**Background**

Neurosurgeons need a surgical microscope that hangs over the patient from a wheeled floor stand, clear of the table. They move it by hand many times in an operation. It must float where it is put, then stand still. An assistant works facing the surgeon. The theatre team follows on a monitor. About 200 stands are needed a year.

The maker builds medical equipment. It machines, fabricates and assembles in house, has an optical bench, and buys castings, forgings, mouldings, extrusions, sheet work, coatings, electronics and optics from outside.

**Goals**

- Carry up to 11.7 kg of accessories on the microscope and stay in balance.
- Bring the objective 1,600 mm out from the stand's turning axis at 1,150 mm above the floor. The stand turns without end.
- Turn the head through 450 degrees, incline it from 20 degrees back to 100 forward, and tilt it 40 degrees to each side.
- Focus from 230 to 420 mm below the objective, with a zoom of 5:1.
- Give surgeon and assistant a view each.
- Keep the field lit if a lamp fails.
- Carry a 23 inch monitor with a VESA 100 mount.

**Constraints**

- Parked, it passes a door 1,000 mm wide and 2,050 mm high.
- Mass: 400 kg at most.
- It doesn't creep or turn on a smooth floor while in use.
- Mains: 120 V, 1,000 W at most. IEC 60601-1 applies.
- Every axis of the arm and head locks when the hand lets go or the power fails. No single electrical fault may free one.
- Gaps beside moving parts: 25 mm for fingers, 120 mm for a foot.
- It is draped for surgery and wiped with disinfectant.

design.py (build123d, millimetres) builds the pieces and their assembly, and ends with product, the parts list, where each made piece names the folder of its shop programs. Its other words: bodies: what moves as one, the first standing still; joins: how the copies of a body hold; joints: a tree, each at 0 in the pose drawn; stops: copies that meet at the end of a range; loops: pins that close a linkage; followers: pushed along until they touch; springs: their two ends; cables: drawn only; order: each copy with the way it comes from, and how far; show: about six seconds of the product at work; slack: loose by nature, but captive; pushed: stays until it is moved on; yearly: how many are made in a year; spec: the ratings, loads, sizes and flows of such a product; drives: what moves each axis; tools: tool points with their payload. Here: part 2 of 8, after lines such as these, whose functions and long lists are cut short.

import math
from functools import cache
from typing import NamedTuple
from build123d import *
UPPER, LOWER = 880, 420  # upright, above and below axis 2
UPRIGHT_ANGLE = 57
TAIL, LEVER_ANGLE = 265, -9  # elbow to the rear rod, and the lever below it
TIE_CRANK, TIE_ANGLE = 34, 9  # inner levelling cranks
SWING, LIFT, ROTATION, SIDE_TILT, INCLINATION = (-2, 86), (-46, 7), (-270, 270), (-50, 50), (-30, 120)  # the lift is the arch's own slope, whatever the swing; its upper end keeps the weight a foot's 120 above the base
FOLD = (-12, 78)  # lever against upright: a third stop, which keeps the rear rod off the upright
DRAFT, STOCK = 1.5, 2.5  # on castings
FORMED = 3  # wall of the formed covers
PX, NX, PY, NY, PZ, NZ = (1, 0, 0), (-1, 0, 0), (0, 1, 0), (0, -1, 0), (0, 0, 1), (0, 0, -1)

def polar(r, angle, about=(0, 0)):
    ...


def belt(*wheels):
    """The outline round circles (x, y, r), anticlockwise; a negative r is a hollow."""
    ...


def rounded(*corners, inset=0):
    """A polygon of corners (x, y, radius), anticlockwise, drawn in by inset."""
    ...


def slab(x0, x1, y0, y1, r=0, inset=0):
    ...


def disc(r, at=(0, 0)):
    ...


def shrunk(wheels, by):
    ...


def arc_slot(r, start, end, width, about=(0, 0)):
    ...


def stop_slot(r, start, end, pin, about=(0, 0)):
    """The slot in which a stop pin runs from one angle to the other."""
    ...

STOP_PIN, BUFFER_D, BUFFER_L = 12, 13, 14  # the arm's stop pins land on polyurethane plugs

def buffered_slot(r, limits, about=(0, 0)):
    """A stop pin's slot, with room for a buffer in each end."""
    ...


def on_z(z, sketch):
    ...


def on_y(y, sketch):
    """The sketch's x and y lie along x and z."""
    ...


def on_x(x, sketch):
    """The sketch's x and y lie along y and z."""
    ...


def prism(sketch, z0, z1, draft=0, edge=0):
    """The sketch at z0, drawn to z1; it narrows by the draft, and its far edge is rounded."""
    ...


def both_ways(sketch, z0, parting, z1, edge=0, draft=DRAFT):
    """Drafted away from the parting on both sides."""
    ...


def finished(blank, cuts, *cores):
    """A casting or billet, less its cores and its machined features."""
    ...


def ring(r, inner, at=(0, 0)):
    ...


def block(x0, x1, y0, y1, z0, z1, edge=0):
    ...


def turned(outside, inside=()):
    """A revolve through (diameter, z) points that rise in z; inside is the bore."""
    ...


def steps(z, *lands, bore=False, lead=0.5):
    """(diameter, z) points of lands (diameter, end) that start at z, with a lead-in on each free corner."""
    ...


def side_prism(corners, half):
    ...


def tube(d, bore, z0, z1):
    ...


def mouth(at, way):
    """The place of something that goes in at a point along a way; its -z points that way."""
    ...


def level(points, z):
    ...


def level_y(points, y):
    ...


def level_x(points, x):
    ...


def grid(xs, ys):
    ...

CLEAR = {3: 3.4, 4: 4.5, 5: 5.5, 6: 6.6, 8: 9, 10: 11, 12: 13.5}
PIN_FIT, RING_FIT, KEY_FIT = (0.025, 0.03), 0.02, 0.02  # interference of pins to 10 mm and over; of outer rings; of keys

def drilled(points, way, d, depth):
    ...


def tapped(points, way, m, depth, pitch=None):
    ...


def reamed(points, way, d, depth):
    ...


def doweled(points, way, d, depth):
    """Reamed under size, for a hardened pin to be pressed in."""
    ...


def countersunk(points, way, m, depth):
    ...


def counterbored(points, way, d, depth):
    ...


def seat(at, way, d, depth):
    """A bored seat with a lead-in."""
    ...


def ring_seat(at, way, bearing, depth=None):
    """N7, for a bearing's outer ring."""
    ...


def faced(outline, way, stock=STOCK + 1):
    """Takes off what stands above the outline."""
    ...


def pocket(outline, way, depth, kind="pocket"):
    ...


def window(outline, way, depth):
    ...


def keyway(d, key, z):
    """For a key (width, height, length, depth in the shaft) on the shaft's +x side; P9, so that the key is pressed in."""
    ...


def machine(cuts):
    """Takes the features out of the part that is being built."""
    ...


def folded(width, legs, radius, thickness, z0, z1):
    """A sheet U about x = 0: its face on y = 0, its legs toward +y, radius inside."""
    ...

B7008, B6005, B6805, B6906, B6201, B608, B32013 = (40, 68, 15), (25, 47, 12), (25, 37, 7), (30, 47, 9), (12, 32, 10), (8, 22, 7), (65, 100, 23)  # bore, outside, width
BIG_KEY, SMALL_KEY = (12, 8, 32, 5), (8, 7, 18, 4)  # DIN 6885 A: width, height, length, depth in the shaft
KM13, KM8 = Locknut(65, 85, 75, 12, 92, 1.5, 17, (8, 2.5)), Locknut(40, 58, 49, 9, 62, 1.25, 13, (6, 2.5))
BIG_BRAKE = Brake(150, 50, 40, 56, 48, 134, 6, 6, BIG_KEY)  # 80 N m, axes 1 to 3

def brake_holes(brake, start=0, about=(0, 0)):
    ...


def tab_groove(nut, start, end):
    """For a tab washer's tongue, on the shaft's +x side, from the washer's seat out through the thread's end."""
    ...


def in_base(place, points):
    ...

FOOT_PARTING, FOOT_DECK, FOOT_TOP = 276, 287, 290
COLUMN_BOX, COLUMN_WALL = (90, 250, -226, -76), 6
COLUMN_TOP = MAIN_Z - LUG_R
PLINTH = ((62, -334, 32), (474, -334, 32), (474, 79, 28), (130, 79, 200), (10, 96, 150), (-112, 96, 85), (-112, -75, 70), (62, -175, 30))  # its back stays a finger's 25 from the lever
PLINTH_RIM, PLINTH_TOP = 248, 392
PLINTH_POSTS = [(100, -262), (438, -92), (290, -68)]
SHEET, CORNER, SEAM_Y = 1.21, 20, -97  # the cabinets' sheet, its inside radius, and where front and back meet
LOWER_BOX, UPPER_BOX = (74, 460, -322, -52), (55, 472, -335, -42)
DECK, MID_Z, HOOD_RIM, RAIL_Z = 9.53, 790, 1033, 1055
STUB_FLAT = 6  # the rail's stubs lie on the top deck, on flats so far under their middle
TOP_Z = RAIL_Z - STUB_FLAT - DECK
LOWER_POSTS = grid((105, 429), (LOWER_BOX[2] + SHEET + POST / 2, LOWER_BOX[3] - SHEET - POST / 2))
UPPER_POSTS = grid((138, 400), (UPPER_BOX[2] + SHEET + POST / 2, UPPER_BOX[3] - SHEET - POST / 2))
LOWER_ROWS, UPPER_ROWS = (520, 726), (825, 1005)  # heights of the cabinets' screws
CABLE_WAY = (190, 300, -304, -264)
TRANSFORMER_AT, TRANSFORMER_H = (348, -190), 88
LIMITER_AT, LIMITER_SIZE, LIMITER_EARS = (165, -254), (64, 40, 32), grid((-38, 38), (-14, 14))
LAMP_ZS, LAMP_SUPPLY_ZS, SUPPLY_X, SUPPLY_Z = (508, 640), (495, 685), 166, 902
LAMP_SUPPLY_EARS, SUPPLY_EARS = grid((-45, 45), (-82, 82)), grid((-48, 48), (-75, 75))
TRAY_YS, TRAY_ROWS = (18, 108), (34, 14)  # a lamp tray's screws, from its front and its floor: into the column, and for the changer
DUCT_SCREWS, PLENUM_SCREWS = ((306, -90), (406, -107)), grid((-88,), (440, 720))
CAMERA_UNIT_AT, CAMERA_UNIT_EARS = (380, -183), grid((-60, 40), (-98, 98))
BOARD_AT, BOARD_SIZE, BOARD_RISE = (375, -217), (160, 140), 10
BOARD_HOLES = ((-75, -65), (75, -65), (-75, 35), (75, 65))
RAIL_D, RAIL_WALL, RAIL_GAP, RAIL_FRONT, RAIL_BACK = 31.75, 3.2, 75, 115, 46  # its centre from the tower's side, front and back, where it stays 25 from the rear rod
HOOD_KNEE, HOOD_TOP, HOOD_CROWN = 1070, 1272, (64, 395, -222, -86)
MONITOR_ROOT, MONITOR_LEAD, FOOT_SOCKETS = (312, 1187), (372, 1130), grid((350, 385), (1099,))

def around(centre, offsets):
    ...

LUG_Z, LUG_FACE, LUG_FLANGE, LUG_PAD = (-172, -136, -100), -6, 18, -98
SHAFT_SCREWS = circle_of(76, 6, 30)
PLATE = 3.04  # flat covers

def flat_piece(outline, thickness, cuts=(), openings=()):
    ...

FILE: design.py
def mid_deck_outline():
    return slab(*UPPER_BOX, CORNER + SHEET, SHEET + 0.3)


def mid_deck_openings():
    return [slab(COLUMN_BOX[0] - 1, COLUMN_BOX[1] + 1, COLUMN_BOX[2] - 1, COLUMN_BOX[3] + 1, 2), slab(*CABLE_WAY, 10), slab(300, 440, -245, -120, 15)]


MID_DECK_HOLES = [*drilled(level(LOWER_POSTS, DECK), NZ, CLEAR[6], DECK + 1), *countersunk(level(UPPER_POSTS, 0), PZ, 6, DECK), *tapped(level(around(CAMERA_UNIT_AT, CAMERA_UNIT_EARS), DECK), NZ, 4, DECK + 2)]


def make_mid_deck():
    return flat_piece(mid_deck_outline(), DECK, MID_DECK_HOLES, mid_deck_openings())


HOOD_SCREW_Z = TOP_Z + DECK / 2
HOOD_LEAN = (HOOD_SCREW_Z - HOOD_RIM) * math.tan(math.radians(1))
RAIL_FIXINGS = [((175, UPPER_BOX[2]), PY), ((365, UPPER_BOX[2]), PY), ((UPPER_BOX[1], -120), NX), ((300, UPPER_BOX[3]), NY)]
HOOD_FIXINGS = [*[((x, UPPER_BOX[3]), NY) for x in (85, 190)], *[((UPPER_BOX[0], y), PX) for y in (-290, -215)]]
TOP_INSET = FORMED + HOOD_LEAN + 0.2
STUB_D, STUB_IN, STUB_SCREWS, STUB_SPOT = 22.225, 45, (14, 34), 8.5  # how far it runs into the tower, its two M8 screws, and their seats above its middle


def wall_point(fixing, out, z=RAIL_Z):
    (x, y), way = fixing
    return x - way[0] * out, y - way[1] * out, z


def top_deck_outline():
    x0, x1, y0, y1 = (v + TOP_INSET * s for v, s in zip(UPPER_BOX, (1, -1, 1, -1)))
    return rounded((x0, y0, 19), (x1, y0, 19), (x1, y1, 19), (x0, y1, 19), (x0, -96, 4), (288, -96, 10), (288, -176, 10), (x0, -176, 4))


def top_deck_openings():
    return [slab(*CABLE_WAY[:1], CABLE_WAY[1] - 10, *CABLE_WAY[2:], 10), slab(85, 270, -246, -196, 12), slab(330, 412, -135, -80, 15)]


TOP_DECK_HOLES = [
    *drilled(level(UPPER_POSTS, DECK), NZ, CLEAR[6], DECK + 1), *tapped(level(around(BOARD_AT, BOARD_HOLES), DECK), NZ, 3, DECK + 2),
    *tapped([wall_point(f, -inside, DECK) for f in RAIL_FIXINGS for inside in STUB_SCREWS], NZ, 8, DECK + 3),
    *[c for f in HOOD_FIXINGS for c in tapped([wall_point(f, -TOP_INSET, DECK / 2)], f[1], 4, 11)],
]


def make_top_deck():
    return flat_piece(top_deck_outline(), DECK, TOP_DECK_HOLES, top_deck_openings())


def plinth_form(inset=0, below=0):
    return prism(rounded(*PLINTH, inset=inset - below * math.tan(math.radians(DRAFT))), PLINTH_RIM - below, PLINTH_TOP - inset, DRAFT, 8 - inset)


def plinth_wall(at, z, out):
    """A plane on the plinth's leaning wall: x along it, y up, z outward."""
    lean = math.tan(math.radians(DRAFT))
    return Plane(Vector(*at, z) - Vector(out) * (lean * (z - PLINTH_RIM)), x_dir=Vector(PZ).cross(Vector(out)), z_dir=Vector(out) + Vector(0, 0, lean)).location


MAINS_AT, MAINS_SIZE, FAN_AT, FAN_PLATE = (212, 332), (217, 96), (-2, 326), (104, 112)
MAINS, FAN = plinth_wall((MAINS_AT[0], PLINTH[0][1]), MAINS_AT[1], NY), plinth_wall((PLINTH[1][0], FAN_AT[0]), FAN_AT[1], PX)
MAINS_SCREWS, FAN_SCREWS = grid((-101, 101), (-34, 41)), grid((-41.25, 41.25), (-41.25, 41.25))
INLET_AT, SWITCH_AT, INLET_CUT, SWITCH_CUT, INLET_SCREWS = (50, -24), (32, 18), (33, 25), (22, 30), ((-23, 0), (23, 0))  # IEC 60320 C20 inlet
EARTH_STUD, BLANK_SCREW, CORD_CLIP = (8, -24), (-52, -4), (150, -14)
FRONT_BOND, DOOR_BOND, FAN_BOND, BOND_FLANGE, BOND_NUT, LUG_T, LUG_END = (-60, -130), (372, 499), (-24, -50.5), 0.8, 4, 0.8, (14, 0, 2.2)  # earth studs inside the steel covers, and their lugs
PLINTH_OPENING = ((88, -322, 5), (446, -322, 5), (446, -112, 5), (424, -112, 5), (424, -78, 5), (446, -78, 5), (446, -52, 5), (310, -52, 5), (310, -82, 5), (270, -82, 5), (270, -52, 5), (84, -52, 5), (84, -240, 5), (114, -240, 5), (114, -284, 5), (88, -284, 5))
PLINTH_CUTS = [
    *window(on_z(PLINTH_TOP + 1, rounded(*PLINTH_OPENING)), NZ, 6), *drilled(level(PLINTH_POSTS, PLINTH_TOP), NZ, CLEAR[5], 4),
    *window(on_y(PLINTH[0][1], slab(MAINS_AT[0] - 90, MAINS_AT[0] + 90, MAINS_AT[1] - 40, MAINS_AT[1] + 38, 6)), PY, 8),
    *drilled(level_y(around(MAINS_AT, [*MAINS_SCREWS, CORD_CLIP]), PLINTH[0][1]), PY, 5, 8),
    *window(on_x(PLINTH[1][0], disc(44, FAN_AT)), NX, 8), *drilled(level_x(around(FAN_AT, FAN_SCREWS), PLINTH[1][0]), NX, 5, 8), *drilled(level_x(around(FAN_AT, [FAN_BOND]), PLINTH[1][0]), NX, 10.5, 8),
]


def make_plinth():
    with BuildPart() as part:
        add(plinth_form())
        add(plinth_form(FORMED, 5), mode=Mode.SUBTRACT)
        machine(PLINTH_CUTS)
    return part.part


def centred(size, at=(0, 0), r=0):
    return slab(at[0] - size[0] / 2, at[0] + size[0] / 2, at[1] - size[1] / 2, at[1] + size[1] / 2, r)


def holes(points, d):
    return [disc(d / 2, p) for p in points]


def mains_panel_openings():
    return [centred(INLET_CUT, INLET_AT), centred(SWITCH_CUT, SWITCH_AT), *holes([*MAINS_SCREWS, BLANK_SCREW, *around(INLET_AT, INLET_SCREWS)], CLEAR[4]), disc(CLEAR[5] / 2, EARTH_STUD),
            *[centred(INLET_CUT[::-1], at) for at in around(BLANK_SCREW, grid((-23, 23), (0,)))]]  # for optional outlets


def make_mains_panel():
    return flat_piece(centred(MAINS_SIZE, r=4), SHEET, openings=mains_panel_openings())


def blanking_plate_outline():
    return slab(-MAINS_SIZE[0] / 2, -4, -MAINS_SIZE[1] / 2, MAINS_SIZE[1] / 2, 4)


def blanking_plate_openings():
    return holes([*MAINS_SCREWS[:2], BLANK_SCREW], CLEAR[4])


def make_blanking_plate():
    return flat_piece(blanking_plate_outline(), SHEET, openings=blanking_plate_openings())


def make_cord_clip():
    """Its screw stands at the origin; the cord runs along y."""
    with BuildPart() as part:
        extrude(on_y(-6, disc(6, (-12, 6))), 12, dir=PY)
        add(block(-12, 6, -6, 6, 0, 2.4))
        extrude(on_y(-6, disc(4.5, (-12, 6))), 12, dir=PY, mode=Mode.SUBTRACT)
        with Locations((0, 0, 2.4)):
            Hole(CLEAR[4] / 2, 2.4)
    return part.part


def make_inlet():
    with BuildPart() as part:
        add(prism(centred((56, 32), r=5), 0, 3))
        add(prism(centred((INLET_CUT[0] - 0.4, INLET_CUT[1] - 0.4)), -24, 0))
        add(prism(centred((29, 21), r=3), -16, 3), mode=Mode.SUBTRACT)
        with Locations(*level(INLET_SCREWS, 3)):
            Hole(CLEAR[4] / 2)
    return part.part


def make_cord_socket():
    with BuildPart() as part:
        add(prism(centred((29, 21), r=3), -16, 22))
        add(turned([(20, 22), (12, 45)]))
    return part.part


def make_cord_plug():
    with BuildPart() as part:
        add(turned([(30, 0), (34, 6), (34, 22), (24, 30), (30, 38), (28, 52), (13, 70)]))
        with Locations((-6.3, 0, -8), (6.3, 0, -8)):
            Box(1.5, 6.3, 17)
        add(Pos(0, 10, 0) * tube(4.8, 0, -20, 0))
    return part.part


def make_mains_switch():
    with BuildPart() as part:
        add(prism(centred((25, 33), r=2), 0, 2.5))
        add(prism(centred((18, 26), r=2), 2.5, 7, 10))
        add(prism(centred(SWITCH_CUT), -26, 0))
    return part.part


@cache
def make_weld_stud():
    with BuildPart() as part:
        add(turned(steps(0, (5.5, BOND_FLANGE), (4, BOND_FLANGE + 12), lead=0)))
    return part.part


@cache
def make_ring_lug():
    end, _, rise = LUG_END
    with BuildPart() as part:
        with BuildSketch():
            add(belt((0, 0, 4), (9, 0, 1.5)))
            Circle(2.15, mode=Mode.SUBTRACT)
        extrude(amount=LUG_T)
        extrude(on_x(8, disc(rise - 0.1, (0, rise))), end - 8)
    return part.part


def fan_plate_openings():
    return [*[arc_slot(r, 90 * k + 50 + 200 / r, 90 * k + 130 - 200 / r + 5, 6.5) for r in (14, 23, 32, 41) for k in range(4)], *holes(FAN_SCREWS, CLEAR[4])]


def make_fan_plate():
    return flat_piece(centred(FAN_PLATE, r=4), SHEET, openings=fan_plate_openings())


FAN_DEPTH = 38


def make_fan():
    with BuildPart() as part:
        add(prism(centred((92, 92), r=5), -FAN_DEPTH, 0))
        add(tube(88, 36, -FAN_DEPTH, 0), mode=Mode.SUBTRACT)
        with PolarLocations(31, 7):
            with Locations(Location((0, 0, -FAN_DEPTH / 2), (35, 0, 0))):
                Box(28, 22, 1.5)
        with Locations(*FAN_SCREWS):
            Hole(2)
    return part.part


# Room air comes in by the louvres, passes the supplies, goes through the lamp modules into the plenum, and down the duct to the fan.
# 20 l/s carry one lamp and the electrics, 450 W, away at a rise of 19 K
DUCT_BOX, DUCT_WALL, DUCT_TOP, FAN_BOX = (314, 418, -99, -54), 1.5, 400, (346, 440, -48, 46, 278, 374)
PLENUM_X, PLENUM_Z, PLENUM_FLOOR = (COLUMN_BOX[1], DUCT_BOX[1]), (DUCT_TOP - 2 * SHEET, 750), DUCT_BOX[0] - 0.5
LAMP_SIZE = (122, 126, 100)
LAMP_VENTS, LAMP_VENT_D = [(PLENUM_X[0] + 4 + LAMP_SIZE[0] / 2, z + LAMP_SIZE[2] / 2) for z in LAMP_ZS], 86
PLENUM_HOLES = drilled(level_x(PLENUM_SCREWS, PLENUM_X[0] + SHEET), NX, CLEAR[4], 2)


def fan_duct_form(inset=0):
    x0, x1, y0, y1, z0, z1 = FAN_BOX
    with BuildPart() as part:
        add(prism(slab(*DUCT_BOX, 5, inset), FOOT_DECK + inset, DUCT_TOP + inset))
        add(block(x0 + inset, DUCT_BOX[1] - inset, DUCT_BOX[3] - 8, y0 + 8, FOOT_DECK + inset, z1 - inset))
        add(block(x0 + inset, x1, y0 + inset, y1 - inset, z0 + inset, z1 - inset))
    return part.part


def make_fan_duct():
    with BuildPart() as part:
        add(fan_duct_form())
        add([prism(centred((18, 18), at, 3), FOOT_DECK, FOOT_DECK + 3) for at in DUCT_SCREWS])
        add(fan_duct_form(DUCT_WALL), mode=Mode.SUBTRACT)
        split(bisect_by=Plane(FAN).offset(-FORMED - FAN_DEPTH - 0.5), keep=Keep.BOTTOM)
        machine(drilled(level(DUCT_SCREWS, FOOT_DECK + 3), NZ, CLEAR[4], 3))
    return part.part


def make_plenum():
    """A folded pan behind the lamps; the back cover shuts it, and its floor is open over the duct."""
    (x0, x1), (y0, y1), (z0, z1), root = PLENUM_X, DUCT_BOX[2:], PLENUM_Z, 2 * SHEET
    with BuildPart() as part:
        extrude(on_z(z0 + root, slab(x0, x1, y0, y1 + 20, root) - slab(x0, x1, y0, y1 + 20, root, SHEET)), z1 - z0 - 2 * root, dir=PZ)
        extrude(on_x(x0 + root, slab(y0, y1 + 20, z0, z1, root) - slab(y0, y1 + 20, z0, z1, root, SHEET)), x1 - x0 - 2 * root, dir=PX)
        add([block(x0, x1, y1, y1 + 20, z0, z1), block(PLENUM_FLOOR, x1, y0, y1, z0, z0 + root)], mode=Mode.SUBTRACT)
        machine([*counterbored(level_y(LAMP_VENTS, y0), PY, LAMP_VENT_D, SHEET), *PLENUM_HOLES])
    return part.part


class Cabinet(NamedTuple):
    """A folded cover. Openings on its face are in (x, z); those on its legs in (depth, z)."""
    width: float
    legs: float
    z0: float
    z1: float
    face: list
    right: list = []
    left: list = []


def cabinet_place(box, back=False):
    return Pos((box[0] + box[1]) / 2, box[3] if back else box[2], 0) * Rot(0, 0, 180 * back)


def from_middle(box, points, back=False):
    return [((x - (box[0] + box[1]) / 2) * (-1 if back else 1), z) for x, z in points]


LOWER_SCREWS, UPPER_SCREWS = grid((105, 429), LOWER_ROWS), grid((138, 400), UPPER_ROWS)
FRONT_PANEL, HATCH = (97, 437, 435, 775), (115, 293, 842, 975)
DOOR, DOORWAY = (240, 391.5, 483, 757), (250, 384, 490, 752)
HATCH_SCREWS = grid((157, 283), (852, 965))
HANDLE_XS, HANDLE_Z, HANDLE_SPAN, HANDLE_RISE, HANDLE_D, KNOB_AT = (126, 408), 635, 105, 30, 7.938, (283, 583)
HOLDER_AT, HOLDER_SIZE, HOLDER_DEPTH = (-181, 598), (162, 273), 37
HOLDER_SCREWS = ((-22, 100), (50, 100), (-45, -85), (-22, 4), (50, 4))
VIDEO_WINDOW = (-266, -104, 855, 900)
LOWER_W, UPPER_W = LOWER_BOX[1] - LOWER_BOX[0], UPPER_BOX[1] - UPPER_BOX[0]


def face_window(box, x0, x1, z0, z1):
    middle = (box[0] + box[1]) / 2
    return slab(x0 - middle, x1 - middle, z0, z1, 6)


LOWER_FRONT = Cabinet(LOWER_W, SEAM_Y - LOWER_BOX[2] - 0.4, PLINTH_TOP + 0.5, MID_Z - 0.5,
                      [face_window(LOWER_BOX, 117, 417, 450, 762), *holes(from_middle(LOWER_BOX, LOWER_SCREWS), CLEAR[4])],
                      holes(around((HOLDER_AT[0] - LOWER_BOX[2], HOLDER_AT[1]), HOLDER_SCREWS), CLEAR[5]),
                      [slab(70, 190, z, z + 5, 2) for z in range(430, 760, 12)])  # louvres
LOWER_BACK = Cabinet(LOWER_W, LOWER_BOX[3] - SEAM_Y - 0.4, PLINTH_TOP + 0.5, MID_Z - 0.5, holes(from_middle(LOWER_BOX, LOWER_SCREWS, True), CLEAR[4]))
UPPER_FRONT = Cabinet(UPPER_W, SEAM_Y - UPPER_BOX[2] - 0.4, MID_Z, HOOD_RIM - 0.5,
                      [face_window(UPPER_BOX, 165, 273, 860, 957), *holes(from_middle(UPPER_BOX, UPPER_SCREWS), CLEAR[4]), *holes(from_middle(UPPER_BOX, HATCH_SCREWS), 5.4)],
                      [slab(VIDEO_WINDOW[0] - UPPER_BOX[2], VIDEO_WINDOW[1] - UPPER_BOX[2], *VIDEO_WINDOW[2:], 3)],
                      [slab(LUG_Z[0] - 3 - UPPER_BOX[2], 260, COLUMN_TOP - 2, HOOD_RIM + 20, 4)])
UPPER_BACK = Cabinet(UPPER_W, UPPER_BOX[3] - SEAM_Y - 0.4, MID_Z, HOOD_RIM - 0.5, holes(from_middle(UPPER_BOX, UPPER_SCREWS, True), CLEAR[4]))


def cabinet(c):
    with BuildPart() as part:
        add(folded(c.width, c.legs, CORNER, SHEET, c.z0, c.z1))
        for opening in c.face:
            extrude(on_y(0, opening), 5, both=True, mode=Mode.SUBTRACT)
        for side, openings in ((1, c.right), (-1, c.left)):
            for opening in openings:
                extrude(on_x(side * c.width / 2, opening), 5, both=True, mode=Mode.SUBTRACT)
    return part.part


def make_lower_front():
    return cabinet(LOWER_FRONT)


def make_lower_back():
    return cabinet(LOWER_BACK)


def make_upper_front():
    return cabinet(UPPER_FRONT)


def make_upper_back():
    return cabinet(UPPER_BACK)


DOOR_SHEET = 1.52
HANDLE_SCREWS = grid(HANDLE_XS, (HANDLE_Z - HANDLE_SPAN / 2, HANDLE_Z + HANDLE_SPAN / 2))


def front_panel_openings():
    return [slab(*DOORWAY, 3), *holes(LOWER_SCREWS + HANDLE_SCREWS, CLEAR[4])]


def make_front_panel():
    return flat_piece(slab(*FRONT_PANEL, 5), DOOR_SHEET, openings=front_panel_openings())


LATCH_D, LATCH_BACK, LATCH_REACH, LATCH_TURN, DOOR_SWING = 16, -10, 42, (0, 90), (0, 113)  # the door opens until it meets the handle
HINGE_RISE, HINGE_ZS, HINGE_D = 4.5, (537, 662), 8
DOOR_SWITCH_AT, DOOR_SWITCH_STUDS = (KNOB_AT[0] - 49, KNOB_AT[1] + 16), ((-11.1, 5.15), (11.1, -5.15))


def door_openings():
    return holes([KNOB_AT], LATCH_D + 0.3)


def make_lamp_door():
    return flat_piece(slab(*DOOR, 5), DOOR_SHEET, openings=door_openings())


def knuckle(y0, y1, d=HINGE_D):
    return Rot(-90, 0, 0) * tube(d, 0, y0, y1)


@cache
def make_hinge_pin():
    with BuildPart() as part:
        add(knuckle(-20, 20, 4))
        for y0, y1 in ((-20, -7.05), (7.05, 20)):
            add([knuckle(y0, y1), block(-2, 2, y0, y1, -HINGE_RISE, 0)])
    return part.part


@cache
def make_hinge_barrel():
    with BuildPart() as part:
        add([knuckle(-7, 7), block(-12, 0, -7, 7, DOOR_SHEET - HINGE_RISE, 0)])
        add(knuckle(-7, 7, 4.06), mode=Mode.SUBTRACT)
    return part.part


def make_latch_housing():
    """The door's outer face is at z = 0."""
    with BuildPart() as part:
        add(turned([(LATCH_D, LATCH_BACK), (LATCH_D, 0), (22, 0), (20, 3)], [(8.06, LATCH_BACK), (8.06, 3)]))
        extrude(on_z(LATCH_BACK, stop_slot(6, *LATCH_TURN, 1.6)), 2, dir=PZ, mode=Mode.SUBTRACT)
    return part.part


def make_door_knob():
    with BuildPart() as part:
        add(turned(steps(LATCH_BACK - 0.05, (8, 3.05), (18, 7), lead=0)))
        add(prism(centred((28, 5), r=2), 6, 20, edge=1.5))
        add(prism(centred((5.6, 5.6)), LATCH_BACK - 2.9, LATCH_BACK))
        add(tube(4, 0, LATCH_BACK - 3, LATCH_BACK + 6), mode=Mode.SUBTRACT)
    return part.part


def make_latch_nut():
    with BuildPart() as part:
        with BuildSketch():
            RegularPolygon(19 / 2, 6, major_radius=False)
            Circle(LATCH_D / 2, mode=Mode.SUBTRACT)
        extrude(amount=3)
    return part.part


def make_latch_cam():
    """Cranked to bear behind the front panel, with a ramp on the edge that leads."""
    hub, tip = LATCH_BACK - 0.05, -2 * DOOR_SHEET
    with BuildPart() as part:
        add(side_prism([(0, hub - 3), (0, hub), (-14, hub), (-26, tip), (-LATCH_REACH, tip), (-LATCH_REACH, tip - 6), (-26, tip - 6), (-14, hub - 3)], 6))
        chamfer(part.edges().filter_by(Axis.X).group_by(Axis.Z)[-1].sort_by(Axis.Y)[-1], 2)
        add([tube(18, 0, hub - 3, hub), Pos(6, 0, 0) * tube(1.6, 0, hub, hub + 1.7)])
        add(prism(centred((5.62, 5.62)), hub - 3, hub), mode=Mode.SUBTRACT)
    return part.part


def make_door_switch():
    """The shut latch presses its plunger in by 1.2, as it is drawn."""
    with BuildPart() as part:
        add([prism(centred((28, 16), r=2), -10, 0), block(8.5, 11.5, -10, -8, -7, -3)])
        with Locations(*DOOR_SWITCH_STUDS):
            Hole(1.55)
    return part.part


def make_hatch():
    return flat_piece(slab(*HATCH, 5), DOOR_SHEET, openings=holes(HATCH_SCREWS, CLEAR[4]))


HANDLE_BEND = 12
HANDLE_HOLES = tapped([(0, side * HANDLE_SPAN / 2, 0) for side in (1, -1)], PZ, 4, 9)


def bent(corners, radius, d, bore=0):
    """Rod or tube through corners, with one bend radius."""
    with BuildPart() as part:
        with BuildLine() as path:
            FilletPolyline(*corners, radius=radius)
        with BuildSketch(Plane(corners[0], z_dir=Vector(corners[1]) - Vector(corners[0]))) as section:
            Circle(d / 2)
            if bore:
                Circle(bore / 2, mode=Mode.SUBTRACT)
        sweep(section.sketch, path.line)
    return part.part


@cache
def make_door_handle():
    half = HANDLE_SPAN / 2
    with BuildPart() as part:
        add(bent([(0, -half, 0), (0, -half, HANDLE_RISE), (0, half, HANDLE_RISE), (0, half, 0)], HANDLE_BEND, HANDLE_D))
        machine(HANDLE_HOLES)
    return part.part


def holder_form(inset=0, below=0):
    return prism(rounded(*[(x * HOLDER_SIZE[0] / 2, y * HOLDER_SIZE[1] / 2, 16) for x, y in ((-1, -1), (1, -1), (1, 1), (-1, 1))], inset=inset - below * math.tan(math.radians(4))), 0.5 - below, HOLDER_DEPTH - inset, 4, 9 - inset)


HOLDER_CUTS = [*[c for y in (23, -112) for c in window(on_z(HOLDER_DEPTH + 1, slab(-33, 60, y - 10, y + 10, 4)), NZ, 6)], *drilled(level(HOLDER_SCREWS, HOLDER_DEPTH), NZ, CLEAR[5], 4)]


def make_switch_holder():
    """The box on the tower's side, on which the foot switch is hung."""
    with BuildPart() as part:
        add(holder_form())
        add(holder_form(FORMED, 5), mode=Mode.SUBTRACT)
        machine(HOLDER_CUTS)
    return part.part


HANGER_X, HANGER_Y, PRONG_X, PRONG_L, PRONG_LIP = (-34, 62), (70, 112), (-6, 34), 66, 20


def make_switch_hanger():
    """A plate with a prong, turned up at its end."""
    t, (low, high) = DOOR_SHEET, HANGER_Y
    with BuildPart() as part:
        extrude(on_x(PRONG_X[0], slab(low, high, 0, PRONG_L, 2 * t) - slab(low, high, 0, PRONG_L, 2 * t, t)), PRONG_X[1] - PRONG_X[0], dir=PX)
        add(block(*PRONG_X, low + PRONG_LIP, high, 0, PRONG_L), mode=Mode.SUBTRACT)
        add(block(*HANGER_X, low + 3 * t, high, 0, t))
        machine(drilled(level(HOLDER_SCREWS[:2], t), NZ, CLEAR[5], 3))
    return part.part


def hood_form(inset=0, below=0):
    knee = (HOOD_KNEE - HOOD_RIM) * math.tan(math.radians(1))
    signs, rise = (1, -1, 1, -1), HOOD_TOP - HOOD_KNEE
    slopes = [(top - low - knee * s) * s / rise for top, low, s in zip(HOOD_CROWN, UPPER_BOX, signs)]
    drop = inset * 0.22
    rows = [(HOOD_RIM - below, [v + s * (inset - below * math.tan(math.radians(1))) for v, s in zip(UPPER_BOX, signs)]),
            (HOOD_KNEE - drop, [v + s * (knee + inset) for v, s in zip(UPPER_BOX, signs)]),
            (HOOD_TOP - inset, [v + s * inset * (math.hypot(1, k) - k) for v, s, k in zip(HOOD_CROWN, signs, slopes)])]
    with BuildPart() as part:
        loft([on_z(z, slab(*box, CORNER + SHEET - inset)) for z, box in rows], ruled=True)
        fillet(part.edges().group_by(Axis.Z)[-1], 12 - inset)
    return part.part


HOOD_FOOT_Y = UPPER_BOX[2] + (HOOD_KNEE - HOOD_RIM) * math.tan(math.radians(1))
PANEL_LEAN = math.degrees(math.atan2(HOOD_CROWN[2] - HOOD_FOOT_Y, HOOD_TOP - HOOD_KNEE))
PANEL = Pos(228, HOOD_FOOT_Y, HOOD_KNEE) * Rot(90 - PANEL_LEAN, 0, 0) * Pos(0, 104, 0)  # the touch screen's middle on the hood's slope
PANEL_IN = tuple(-Plane(PANEL).z_dir)
SCREEN, PANEL_SCREWS, PANEL_BUTTONS = (220, 158), grid((-123, 123), (0,)), grid((152,), (-32, -70))
HOOD_FRONT_CUTS = [
    *window(PANEL * on_z(1, centred((SCREEN[0] + 8, SCREEN[1] + 4), r=4)), PANEL_IN, 6),
    *[c for x in (-10, 88) for c in window(PANEL * on_z(1, centred((76, 8), (x, 109), 3.5)), PANEL_IN, 6)],
    *drilled(in_base(PANEL, level(PANEL_SCREWS, 0)), PANEL_IN, CLEAR[3], 4), *drilled(in_base(PANEL, level(PANEL_BUTTONS, 0)), PANEL_IN, 14, 4),
]
HOOD_BACK_Y = UPPER_BOX[3] + UPPER_BOX[2] - HOOD_FOOT_Y
BACK_LEAN = math.degrees(math.atan2(HOOD_BACK_Y - HOOD_CROWN[3], HOOD_TOP - HOOD_KNEE))
GROMMET_D = 18


def hood_back(x, z):
    """On the hood's leaning back; z points outward."""
    return Pos(x, HOOD_BACK_Y - (z - HOOD_KNEE) * math.tan(math.radians(BACK_LEAN)), z) * Rot(BACK_LEAN - 90, 0, 0)


HOOD_CUTS = [
    *window(on_x(UPPER_BOX[0] - 1, slab(LUG_Z[0] - 3, LUG_Z[2] + 3, HOOD_RIM - 10, 1250, 6)), PX, 32),
    *window(on_y(-55, disc(28, MONITOR_ROOT)), NY, 25),
    *[c for x in (215, 305) for c in window(on_y(-72, centred((72, 8), (x, 1248), 3.5)), NY, 16)],
    *window(on_z(HOOD_TOP + 1, slab(355, 413, -193.5, -182.5, 5.4)), NZ, 44.5),  # a vent over the edge; the drip tray drains by its low end
    *[c for f in RAIL_FIXINGS for c in window(mouth(wall_point(f, 1), f[1]) * slab(-12, 12, -36, 12, 11.5), f[1], 6)],  # open below, so that the hood lifts off the rail's stubs
]
HOOD_HOLES = [
    *[c for f in HOOD_FIXINGS for c in drilled([wall_point(f, 1, HOOD_SCREW_Z)], f[1], CLEAR[4], 6)],
    *[c for at, d in ((MONITOR_LEAD, GROMMET_D), *[(at, 14) for at in FOOT_SOCKETS]) for c in drilled([tuple(hood_back(*at).position)], tuple(-Plane(hood_back(*at)).z_dir), d, 5)],
]


def make_hood():
    with BuildPart() as part:
        add(hood_form())
        add(hood_form(FORMED, 5), mode=Mode.SUBTRACT)
        machine(HOOD_FRONT_CUTS + HOOD_CUTS + HOOD_HOLES)
    return part.part


DRIP_WALL, CHANNEL_X, CHANNEL_Y, GUTTER_X, GUTTER_Y = 2, (174, 375), (-250, -212), (348, 420), (-214, -173)
CHANNEL_FLOOR, GUTTER_FLOOR, DRIP_RIM = (1244, 1239), (1232, 1226.5), 1260


def trough(xs, ys, floor, inset=0):
    """Its floor falls toward +x."""
    x0, x1 = xs[0] + inset, xs[1] - inset
    return Pos(0, sum(ys) / 2, 0) * side_prism([(x0, floor[0] + inset), (x1, floor[1] + inset), (x1, DRIP_RIM + inset), (x0, DRIP_RIM + inset)], (ys[1] - ys[0]) / 2 - inset)


def make_drip_tray():
    """Under the vents above the controller: a channel behind the front ones spills into a gutter under the top one, which runs out down the hood's side. Air passes over its rim."""
    troughs = (CHANNEL_X, CHANNEL_Y, CHANNEL_FLOOR), (GUTTER_X, GUTTER_Y, GUTTER_FLOOR)
    with BuildPart() as part:
        add([trough(*t) for t in troughs])
        add([trough(*t, DRIP_WALL) for t in troughs], mode=Mode.SUBTRACT)
        add(block(GUTTER_X[0] + DRIP_WALL, CHANNEL_X[1] - DRIP_WALL, GUTTER_Y[0] - 1, CHANNEL_Y[1] + 1, CHANNEL_FLOOR[1] + DRIP_WALL, HOOD_TOP), mode=Mode.SUBTRACT)
        add(hood_form(FORMED), mode=Mode.INTERSECT)
    return part.part


def make_grommet(d, bore):
    with BuildPart() as part:
        add(turned([(d + 0.1, -6), (d + 0.1, 0), (d + 5, 0), (d + 3, 3.5)], [(bore, -6), (bore, 3.5)]))
    return part.part

@cache
def make_round_socket():
    """Snaps into a 14 mm hole in a 3 mm wall."""
    with BuildPart() as part:
        add(turned([(12, -18), (13.6, -6), (14.8, -FORMED - 0.05), (13.9, -FORMED - 0.05), (13.9, 0), (20, 0), (19, 3)]))
        add(tube(10, 0, -8, 3), mode=Mode.SUBTRACT)
    return part.part


def bezel_outline():
    return rounded((-144, -96, 8), (172, -96, 8), (172, -4, 8), (140, -4, 3), (140, 96, 8), (-144, 96, 8))


def bezel_openings():
    return [centred(SCREEN, r=2), *holes(PANEL_SCREWS, CLEAR[3]), *holes(PANEL_BUTTONS, 12)]


def make_bezel():
    return flat_piece(bezel_outline(), DOOR_SHEET, openings=bezel_openings())


def make_touch_screen():
    with BuildPart() as part:
        add(prism(centred((254, 178), r=3), -FORMED - 18, -FORMED))
        add(prism(centred((SCREEN[0] + 6, SCREEN[1] + 2), r=4), -FORMED, -0.2))
        with Locations(*level(PANEL_SCREWS, -FORMED)):
            Hole(1.5, 8)
    return part.part


@cache
def make_push_button():
    with BuildPart() as part:
        add(turned([(12, -14), (12, 0), (16, 0), (15, 2), (10, 2), (9, 3.5)]))
    return part.part


RAIL_BOX = (UPPER_BOX[0] - 15, UPPER_BOX[1] + RAIL_GAP, UPPER_BOX[2] - RAIL_FRONT, UPPER_BOX[3] + RAIL_BACK)
RAIL_ENDS, RAIL_BENDS = (-335, 215), (100, 120, 80)  # y of its start and x of its end
RAIL_OUTS = [RAIL_FRONT, RAIL_FRONT, RAIL_GAP, RAIL_BACK]
RAIL_HOLES = [c for f, out in zip(RAIL_FIXINGS, RAIL_OUTS) for c in drilled([wall_point(f, out - RAIL_D / 2)], tuple(-Vector(f[1])), 22.5, RAIL_D / 2)]  # the stubs are welded in


def make_rail():
    x0, x1, y0, y1 = RAIL_BOX
    with BuildPart() as part:
        with BuildLine(Plane.XY.offset(RAIL_Z)) as path:
            Polyline((x0, RAIL_ENDS[0]), (x0, y0), (x1, y0), (x1, y1), (RAIL_ENDS[1], y1))
            for corner, r in zip(((x0, y0), (x1, y0), (x1, y1)), RAIL_BENDS):
                fillet(path.vertices().sort_by_distance((*corner, 0))[0], r)
        with BuildSketch(Plane((x0, RAIL_ENDS[0], RAIL_Z), z_dir=NY)):
            Circle(RAIL_D / 2)
            Circle(RAIL_D / 2 - RAIL_WALL, mode=Mode.SUBTRACT)
        sweep()
        machine(RAIL_HOLES)
    return part.part


STUB_CUTS = [
    *[c for inside in STUB_SCREWS for c in drilled([(0, STUB_D / 2, -inside)], NY, CLEAR[8], 19) + counterbored([(0, STUB_D / 2, -inside)], NY, 14, STUB_D / 2 - STUB_SPOT)],
    *faced(on_y(-STUB_FLAT, slab(-12, 12, -STUB_IN - 1, -1)), PY, 6),
]


def stub_blank(out):
    """The tower's wall is at z = 0, the rail's middle at out."""
    return tube(STUB_D, 0, -STUB_IN, out)


def make_short_stub():
    return finished(stub_blank(RAIL_GAP), STUB_CUTS)


def make_back_stub():
    return finished(stub_blank(RAIL_BACK), STUB_CUTS)


def make_long_stub():
    return finished(stub_blank(RAIL_FRONT), STUB_CUTS)


@cache
def make_rail_plug():
    bore = RAIL_D - 2 * RAIL_WALL
    ribs = [p for z in (-14, -10, -6) for p in ((bore - 3, z), (bore, z + 1.5), (bore, z + 2), (bore - 3, z + 2))]  # 0.6 larger when free; drawn as squeezed in the tube
    with BuildPart() as part:
        add(turned([*ribs, (bore - 3, 0), (RAIL_D, 0), (RAIL_D - 3, 4), (16, 7)]))
    return part.part


HOOK_D, HOOK_TOP, HOOK_BOTTOM, HOOK_DROP = 6.35, 24, 28, 62  # wire, radii of the eye and the cradle, straight between them
HOOK_ANGLES = (5, 220, 235)  # where it starts, round the eye, round the cradle


def make_cord_hook():
    """An S of wire in the plane x = 0; its eye is centred on the origin."""
    start, eye, cradle = HOOK_ANGLES
    with BuildPart() as part:
        with BuildLine(Plane.YZ):
            CenterArc((0, 0), HOOK_TOP, start, eye)
            straight = PolarLine(polar(HOOK_TOP, start + eye), HOOK_DROP, start + eye + 90)
            JernArc(straight @ 1, straight % 1, HOOK_BOTTOM, -cradle)
        with BuildSketch(Plane((0, *polar(HOOK_TOP, start)), z_dir=(0, *polar(1, start + 90)))):
            Circle(HOOK_D / 2)
        sweep()
    return part.part


def eared_case(size, ears, flange):
    """A bought unit in a case that stands on z = 0, with a flange for four M4 screws."""
    with BuildPart() as part:
        add(prism(centred(size[:2], r=3), 0, size[2]))
        add(prism(centred(flange, r=3), 0, 2))
        with Locations(*level(ears, 2)):
            Hole(CLEAR[4] / 2, 2)
    return part.part


# Each lamp is a drawer: one thumb screw and its plug free it, and it comes out through the door. One burns; the other is a cold spare
TRAY_T, TRAY_W, TRAY_WALLS, TRAY_LIP = 2.66, LAMP_SIZE[0] + 8, (45, 25), (45, 85, 18)  # the walls' heights; the lip's ends and depth
LAMP_SCREW, LAMP_TAB = (TRAY_W / 2, -11), 3
TRAY_HOLES = [
    *countersunk(level_x(grid(TRAY_YS, TRAY_ROWS[:1]), TRAY_T), NX, 4, TRAY_T), *tapped(level_x(grid(TRAY_YS, TRAY_ROWS[1:]), TRAY_W), NX, 4, TRAY_T + 1.5),
    *tapped(level_y([LAMP_SCREW], 0), PY, 4, TRAY_T + 1.5),
]


@cache
def make_lamp_tray():
    """From the column's front corner; the floor's top is at z = 0."""
    t, length = TRAY_T, LAMP_SIZE[1] - 1
    with BuildPart() as part:
        extrude(on_y(2 * t, slab(0, TRAY_W, -t, 80, 2 * t) - slab(0, TRAY_W, -t, 80, 2 * t, t)), length - 2 * t, dir=PY)
        add([block(0, TRAY_W, 0, length, TRAY_WALLS[0], 80), block(TRAY_W / 2, TRAY_W, 0, length, TRAY_WALLS[1], 80)], mode=Mode.SUBTRACT)
        extrude(on_x(TRAY_LIP[0], (slab(0, 60, -60, 0, 2 * t) - slab(0, 60, -60, 0, 2 * t, t)) & slab(0, 2 * t, -TRAY_LIP[2], 0)), TRAY_LIP[1] - TRAY_LIP[0], dir=PX)
        machine(TRAY_HOLES)
    return part.part


@cache
def make_lamp_module():
    wide, deep, high = LAMP_SIZE
    middle = TRAY_W / 2
    with BuildPart() as part:
        extrude(on_y(0, centred((wide, high), (middle, high / 2), 4)), deep, dir=PY)
        add([block(*TRAY_LIP[:2], -LAMP_TAB, 0, 1 - TRAY_LIP[2], 10), block(middle - 30, middle + 30, -18, 0, high - 7, high - 3)])  # tab and pull
        for y in (0, deep - 10):
            extrude(on_y(y, ring(39, 16, (middle, high / 2))), 10, dir=PY, mode=Mode.SUBTRACT)  # air in, air out
        machine([*counterbored([(middle + wide / 2, deep / 2, high / 2)], NX, 26, 6), *counterbored(level_y([LAMP_SCREW], -LAMP_TAB), PY, CLEAR[4], LAMP_TAB)])  # light port, screw
    return part.part


@cache
def make_thumb_screw(m, length):
    with BuildPart() as part:
        add(turned(steps(-length, (m, 0), (2 * m, 1.5 * m), (3.5 * m, 2.3 * m), lead=0)))
    return part.part


CHANGER_SIZE, CHANGER_EAR, CHANGER_PORT = (40, 74, 220), 3, (20, 204)


def make_lamp_changer():
    """Takes the light of either lamp through a shutter and a dimmer to the guide. It stands in the lower tray's frame."""
    wide, deep, high = CHANGER_SIZE
    front, rises = (LAMP_SIZE[1] - deep) / 2, [z - LAMP_ZS[0] for z in LAMP_ZS]
    with BuildPart() as part:
        add(block(TRAY_W, TRAY_W + wide, front, front + deep, 6, high))
        add([block(TRAY_W, TRAY_W + CHANGER_EAR, TRAY_YS[0] - 7, TRAY_YS[1] + 7, z + 6, z + 22) for z in rises])
        machine([*counterbored([(TRAY_W, LAMP_SIZE[1] / 2, z + LAMP_SIZE[2] / 2) for z in rises], PX, 26, 6), *counterbored(level_y([(TRAY_W + CHANGER_PORT[0], CHANGER_PORT[1])], front), PY, 8, 20),
                 *counterbored(level_x(grid(TRAY_YS, [z + TRAY_ROWS[1] for z in rises]), TRAY_W), PX, CLEAR[4], CHANGER_EAR)])
    return part.part


@cache
def make_lamp_supply():
    return eared_case((130, 148, 58), LAMP_SUPPLY_EARS, (120, 176))


def make_supply():
    return eared_case((84, 190, 34), SUPPLY_EARS, (108, 170))


def make_camera_unit():
    with BuildPart() as part:
        add(eared_case((178, 180, 108), CAMERA_UNIT_EARS, (130, 208)))
        for y in range(-66, 67, 19):
            for z in (68, 88):
                add(Pos(89, y, z) * Rot(0, 90, 0) * tube(10, 5, -6, 0), mode=Mode.SUBTRACT)  # video sockets
    return part.part


def make_transformer():
    with BuildPart() as part:
        add(turned([(150, 0), (176, 14), (176, TRANSFORMER_H - 14), (150, TRANSFORMER_H)], [(CLEAR[8], 0), (CLEAR[8], TRANSFORMER_H)]))
    return part.part


def make_inrush_limiter():
    return eared_case(LIMITER_SIZE, LIMITER_EARS, (88, LIMITER_SIZE[1]))


def bare_board(size, mounts, *openings):
    return flat_piece(centred(size, r=2), 1.6, openings=[*holes(mounts, 3.2), *openings])


def make_controller_board():
    return bare_board(BOARD_SIZE, BOARD_HOLES)


# ---------------------------------------------------------------- upright
RIM, UPRIGHT_TOP, UPRIGHT_WALL, UPRIGHT_FACE = 3, 96, 8, 98
DRUM_R, DRUM_TOP, CUP_TOP, CUP_WALL = 81, 110, 206, 1.9
SHAFT_FLANGE, SHAFT_SHOULDER, HUB_END = 18, 46, 43.5
LEVER_SHIFT = 56  # the second pivot shaft stands so much further out
PIVOT_NUT, PIVOT_KEY = DRUM_TOP + BIG_BRAKE.length, DRUM_TOP + 25
SWING_STOP_R, FOLD_STOP_R = 45, 66
SWING_STOPS, FOLD_STOPS = [UPRIGHT_ANGLE - TIE_ANGLE + 180 + a for a in SWING], [UPRIGHT_ANGLE - LEVER_ANGLE + 180 + a for a in FOLD]
TIE_PIN_D, TIE_PIN_IN = 12, 13.5  # hardened, and pressed in so far
LOWER_AT, UPPER_AT = (-LOWER, 0), (UPPER, 0)
UPRIGHT_WHEELS = ((*LOWER_AT, 86), (-315, -110, -50), (0, 0, 76), (*UPPER_AT, 56), (0, 0, 76), (-315, 110, -50))
PIVOT_SHAFT = steps(LUG_FACE - 5, (39.95, LUG_FACE), (107, SHAFT_FLANGE), (45, SHAFT_SHOULDER), (B7008[0], PIVOT_NUT + 11))
PIVOT_SHAFT_CUTS = [
    *drilled(level(SHAFT_SCREWS, SHAFT_FLANGE), NZ, CLEAR[8], 25), *counterbored(level(SHAFT_SCREWS, SHAFT_FLANGE), NZ, 14, 8.5),
    *doweled([(TIE_CRANK, 0, LUG_FACE)], PZ, TIE_PIN_D, 25), *doweled([(-SWING_STOP_R, 0, LUG_FACE)], PZ, STOP_PIN, 25),
    *keyway(B7008[0], BIG_KEY, PIVOT_KEY), *tab_groove(KM8, PIVOT_NUT, PIVOT_SHAFT[-1][1]), *tapped([(0, 0, PIVOT_SHAFT[0][1])], PZ, 12, 27),
]


@cache
def make_pivot_shaft():
    return finished(turned(PIVOT_SHAFT), PIVOT_SHAFT_CUTS)


def upright_outline():
    with BuildSketch() as sketch:
        add(belt(*UPRIGHT_WHEELS))
        Circle(DRUM_R)
    return sketch.sketch


@cache
def upright_blank():
    with BuildPart() as part:
        add(prism(belt(*UPRIGHT_WHEELS), RIM - STOCK, UPRIGHT_TOP, DRAFT, 12))
        add(prism(disc(DRUM_R), RIM - STOCK, DRUM_TOP + STOCK, 1))
        add(prism(disc(52, UPPER_AT), 80, UPRIGHT_FACE + STOCK, 2))
        add(prism(disc(82, LOWER_AT), 80, UPRIGHT_FACE + STOCK, 2))
    return part.part


@cache
def upright_core():
    roof = UPRIGHT_TOP - 6
    with BuildPart() as part:
        add(both_ways(shrunk(UPRIGHT_WHEELS, UPRIGHT_WALL), -30, RIM - STOCK, roof, 5))
        add([prism(disc(56), HUB_END, roof + 1), prism(disc(52, UPPER_AT), HUB_END, roof + 1)], mode=Mode.SUBTRACT)
        add(prism(disc(82, LOWER_AT), SHAFT_FLANGE + LEVER_SHIFT - STOCK, roof + 1), mode=Mode.SUBTRACT)
        add([prism(disc(10, at), DRIVE_Z[2] - STOCK, roof + 1) for at in DRIVE_SCREWS], mode=Mode.SUBTRACT)
        add([Pos(at) * tube(d, 0, 30, DRUM_TOP + 30) for at, d in (((0, 0), 58), (UPPER_AT, 58), (LOWER_AT, 38))])
    return part.part


def rim_half_width(x):
    return 76 - 20 * x / UPPER if x > 0 else 76 + 16.1 * x / 315


UPPER_COVER_SCREWS = [(x, side * (rim_half_width(x) - 4.5)) for x in (190, 420, 650, 840) for side in (1, -1)]
LOWER_COVER_SCREWS = [*[(x, side * (rim_half_width(x) - 4.5)) for x in (-120, -290) for side in (1, -1)], *[polar(81.5, a, LOWER_AT) for a in (130, 230)]]
CUP_R, CUP_SCREW_Z = 78, 103.5
CUP_SCREWS = [(tuple(Vector(*polar(1, a)) * -1), a) for a in (30, 150, 270)]
LOWER_SHAFT_SCREWS = around(LOWER_AT, SHAFT_SCREWS)
LOOP_XS, LOOP_Z = (690, 722), 56  # where the cables leave the upright's back
BRAKE_LEAD, LEVER_LEAD = polar(64, 270), 147
# Axis 2 is balanced by a weight on a lead screw inside the upright, as axis 3 is by the one on the lever. A change at the head loads both axes in the ratio UPPER : REACH,
# so the lever's load cell sets both weights
BALANCE_X, BALANCE_TRAVEL = 468, (-233, 231)
DRIVE_X, DRIVE_HALF, DRIVE_Z, DRIVE_NUT, DRIVE_SCREWS = (85, 820), 15, (53, 62, 86), 30, grid((100, 455, UPPER - 70), (0,))
DRIVE_HOLE, DRIVE_WELL = 6, (11, 7)  # wide holes and flat seats take up the scatter of the bought drive's pitch
SLUG_L, SLUG_Y, SLUG_Z, SLUG_SCREWS = 250, (-43, 33.2), (31, 88.15), grid((-20, 20), (-8, 8))
SLUG_SEAT = DRIVE_Z[0] - 14
PARKED_SCREW = (-300, -30)  # the chrome knob on the lower arm
UPRIGHT_CUTS = [
    *faced(on_z(RIM, slab(-LOWER - 87, UPPER + 57, -87, 87)), PZ),
    *ring_seat((0, 0, HUB_END), PZ, B7008, SHAFT_SHOULDER + B7008[2] - HUB_END), *ring_seat((*UPPER_AT, HUB_END), PZ, B7008, SHAFT_SHOULDER + B7008[2] - HUB_END),
    *pocket(on_z(HUB_END, buffered_slot(SWING_STOP_R, SWING_STOPS)), PZ, BUFFER_L), *counterbored(level(DRIVE_SCREWS, DRIVE_Z[2] - STOCK), PZ, 22.4, STOCK),
    *counterbored([(*LOWER_AT, SHAFT_FLANGE + LEVER_SHIFT - STOCK)], PZ, 112, STOCK), *tapped(level(LOWER_SHAFT_SCREWS, SHAFT_FLANGE + LEVER_SHIFT), PZ, 8, 18),
    *faced(on_z(DRUM_TOP, disc(DRUM_R)), NZ), *faced(on_z(UPRIGHT_TOP + 0.5, ring(DRUM_R + 1, CUP_R - 0.1)), NZ, 14),
    *ring_seat((0, 0, DRUM_TOP), NZ, B7008), *tapped(level(brake_holes(BIG_BRAKE), DRUM_TOP), NZ, 6, 13), *drilled(level([BRAKE_LEAD], DRUM_TOP), NZ, 8, 25),
    *faced(on_z(UPRIGHT_FACE, disc(53, UPPER_AT)), NZ), *ring_seat((*UPPER_AT, UPRIGHT_FACE), NZ, B7008),
    *faced(on_z(UPRIGHT_FACE, disc(83, LOWER_AT)), NZ), *seat((*LOWER_AT, UPRIGHT_FACE), NZ, 45.05, 25),
    *pocket(on_z(UPRIGHT_FACE, buffered_slot(FOLD_STOP_R, FOLD_STOPS, LOWER_AT)), NZ, BUFFER_L), *counterbored(level(DRIVE_SCREWS, UPRIGHT_TOP), NZ, *DRIVE_WELL),
]
UPRIGHT_HOLES = [
    *tapped(level(UPPER_COVER_SCREWS + LOWER_COVER_SCREWS, RIM), PZ, 3, 9),
    *[c for way, a in CUP_SCREWS for c in tapped(level([polar(CUP_R - 0.1, a)], CUP_SCREW_Z), way, 4, 9)],
    *drilled([(x, 61, LOOP_Z) for x in LOOP_XS], NY, 20, 14),
    *drilled(level([polar(86, LEVER_LEAD, LOWER_AT)], 60), tuple(Vector(*polar(-1, LEVER_LEAD))), 12, 12),
    *tapped(level([PARKED_SCREW], UPRIGHT_TOP), NZ, 8, 9), *drilled(level(DRIVE_SCREWS, UPRIGHT_TOP), NZ, DRIVE_HOLE, 11),
]
UPRIGHT_CLAMPS = drilled(level(grid((-320, 140, 770), (0,)), UPRIGHT_TOP), NZ, CLEAR[5], 13)  # hold it down for machining


def make_upright():
    return finished(upright_blank(), UPRIGHT_CUTS + UPRIGHT_HOLES + UPRIGHT_CLAMPS, upright_core())


def drive_slot(x0, x1, play=0):
    """The T in which the carriage runs."""
    low = DRIVE_Z[1]
    return [block(x0, x1, -5 - play, 5 + play, low - 1, low + 4), block(x0, x1, -11 - play, 11 + play, low + 3 - play, low + 10 + play)]


def make_balance_drive():
    """A linear unit, with its gearmotor in the lower end."""
    with BuildPart() as part:
        add(block(*DRIVE_X, -DRIVE_HALF, DRIVE_HALF, *DRIVE_Z[1:]))
        add(drive_slot(BALANCE_X + BALANCE_TRAVEL[0] - DRIVE_NUT, BALANCE_X + BALANCE_TRAVEL[1] + DRIVE_NUT, 0.03), mode=Mode.SUBTRACT)
        with Locations(*level(DRIVE_SCREWS, DRIVE_Z[2])):
            Hole(2.5, 12)
    return part.part


def make_balance_nut():
    with BuildPart() as part:
        add([block(-DRIVE_NUT, DRIVE_NUT, -DRIVE_HALF, DRIVE_HALF, DRIVE_Z[0], DRIVE_Z[1] - 0.5), *drive_slot(-DRIVE_NUT, DRIVE_NUT)])
        add([Pos(at) * tube(4, 0, DRIVE_Z[0], DRIVE_Z[0] + 7.5) for at in SLUG_SCREWS], mode=Mode.SUBTRACT)
    return part.part


SLUG_CHANNEL = pocket(on_z(SLUG_Z[1], slab(-SLUG_L / 2 - 12, SLUG_L / 2 + 12, -DRIVE_HALF - 0.5, DRIVE_HALF + 0.5, 9)), NZ, SLUG_Z[1] - DRIVE_Z[0])
SLUG_HOLES = [*drilled(level(SLUG_SCREWS, SLUG_Z[0]), PZ, CLEAR[4], 23), *counterbored(level(SLUG_SCREWS, SLUG_Z[0]), PZ, 8, SLUG_SEAT - SLUG_Z[0])]


def balance_weight_blank():
    return block(-SLUG_L / 2, SLUG_L / 2, *SLUG_Y, *SLUG_Z)


def make_balance_weight():
    return finished(balance_weight_blank(), SLUG_CHANNEL + SLUG_HOLES)


WAY_X, WAY_Y, WAY_Z, WAY_LIP, WAY_FLOOR = (110, 745), 35, (33, UPRIGHT_TOP - 6), 44, (63, 49)  # the floor follows the upright's wall


def make_cable_duct():
    """A folded channel, bonded under the upright's roof, that keeps the light guide and the leads out of the balance weight's way."""
    (x0, x1), (z0, z1), t = WAY_X, WAY_Z, DOOR_SHEET
    with BuildPart() as part:
        extrude(on_x(x0, slab(WAY_Y, 90, z0, z1, 2 * t) - slab(WAY_Y, 90, z0, z1, 2 * t, t)), x1 - x0, dir=PX)
        with BuildSketch():
            Polygon((x0, 0), (x1, 0), (x1, WAY_FLOOR[1]), (x0, WAY_FLOOR[0]), align=None)
        extrude(amount=z1, mode=Mode.INTERSECT)
        add(block(x0, x1, WAY_LIP, 90, z1 - 2 * t, z1), mode=Mode.SUBTRACT)
    return part.part


END_WEIGHT = steps(4, (150, 41), (60, PIVOT_SHAFT[0][1] + LEVER_SHIFT), lead=1)
END_WEIGHT_BORE = steps(END_WEIGHT[0][1], (20, 18), (CLEAR[12], END_WEIGHT[-1][1]), bore=True, lead=0)


def make_end_weight():
    """Offsets the balance weight, which stands at the top with the lightest head."""
    return turned(END_WEIGHT, END_WEIGHT_BORE)


def upright_cover_outline(side):
    with BuildSketch() as sketch:
        add(upright_outline())
        Circle(67, mode=Mode.SUBTRACT)
        add(disc(45, UPPER_AT), mode=Mode.SUBTRACT)
        add(slab(*sorted((0.25 * side, 1000 * side)), -100, 100), mode=Mode.INTERSECT)
    return sketch.sketch


UPPER_COVER_HOLES, LOWER_COVER_HOLES = (countersunk(level(screws, 0), PZ, 3, PLATE) for screws in (UPPER_COVER_SCREWS, LOWER_COVER_SCREWS))


def make_upper_cover():
    return flat_piece(upright_cover_outline(1), PLATE, UPPER_COVER_HOLES)


def make_lower_cover():
    return flat_piece(upright_cover_outline(-1), PLATE, LOWER_COVER_HOLES)


ELBOW_CAP = [(88.6, -PLATE), (89.6, 0.5 - PLATE), (89.6, 0), (110, 0), (110, 12), (106, 14)]


def make_elbow_cap():
    return finished(turned(ELBOW_CAP), [])


CUP_DEPTH, CUP_CORNER = CUP_TOP - UPRIGHT_TOP - 1, 8
CUP_HOLES = [c for way, a in CUP_SCREWS for c in drilled(level([polar(CUP_R + CUP_WALL, -a)], CUP_TOP - CUP_SCREW_Z), (way[0], -way[1], 0), CLEAR[4], 4)]


def make_brake_cup():
    with BuildPart() as part:
        add(prism(disc(CUP_R + CUP_WALL), CUP_DEPTH, 0, edge=CUP_CORNER + CUP_WALL))
        add(prism(disc(CUP_R), CUP_DEPTH, CUP_WALL, edge=CUP_CORNER), mode=Mode.SUBTRACT)
        machine(CUP_HOLES)
    return part.part


TIE_Z, TIE_PLATE, NEEDLE_D = SHAFT_FLANGE + 0.5, 9.53, 16  # full-complement needle bearings on m6 pins leave the levelling chain next to no play
TIE_HOLES = reamed(level([(0, 0), UPPER_AT], TIE_PLATE), NZ, NEEDLE_D - RING_FIT, TIE_PLATE + 1)


def tie_outline():
    """Bowed round the main shaft."""
    return belt((0, 0, 11), (23.6, -24.5, -23), (*UPPER_AT, 11), (50, 6, 13))


def make_tie():
    return flat_piece(tie_outline(), TIE_PLATE, TIE_HOLES)


# The arch's stop torque comes back through the tie. A rib welded under it raises its buckling load to 19 kN, three times what a run into the stop brings
RIB_ENDS, RIB_T, RIB_H = ((85, 8), (855, 0.5)), 4.76, 12.7


def tie_rib_outline():
    length = math.dist(*RIB_ENDS)
    with BuildSketch() as sketch:
        Polygon((0, 0), (length, 0), (length, 3), (length - 20, RIB_H), (20, RIB_H), (0, 3), align=None)
    return sketch.sketch


def make_tie_rib():
    return flat_piece(tie_rib_outline(), RIB_T)


ELBOW_DISC, ELBOW_SPACER, ELBOW_NUT, CRANK_Z = (28.5, 42), 4, 213.5, (224, 244)
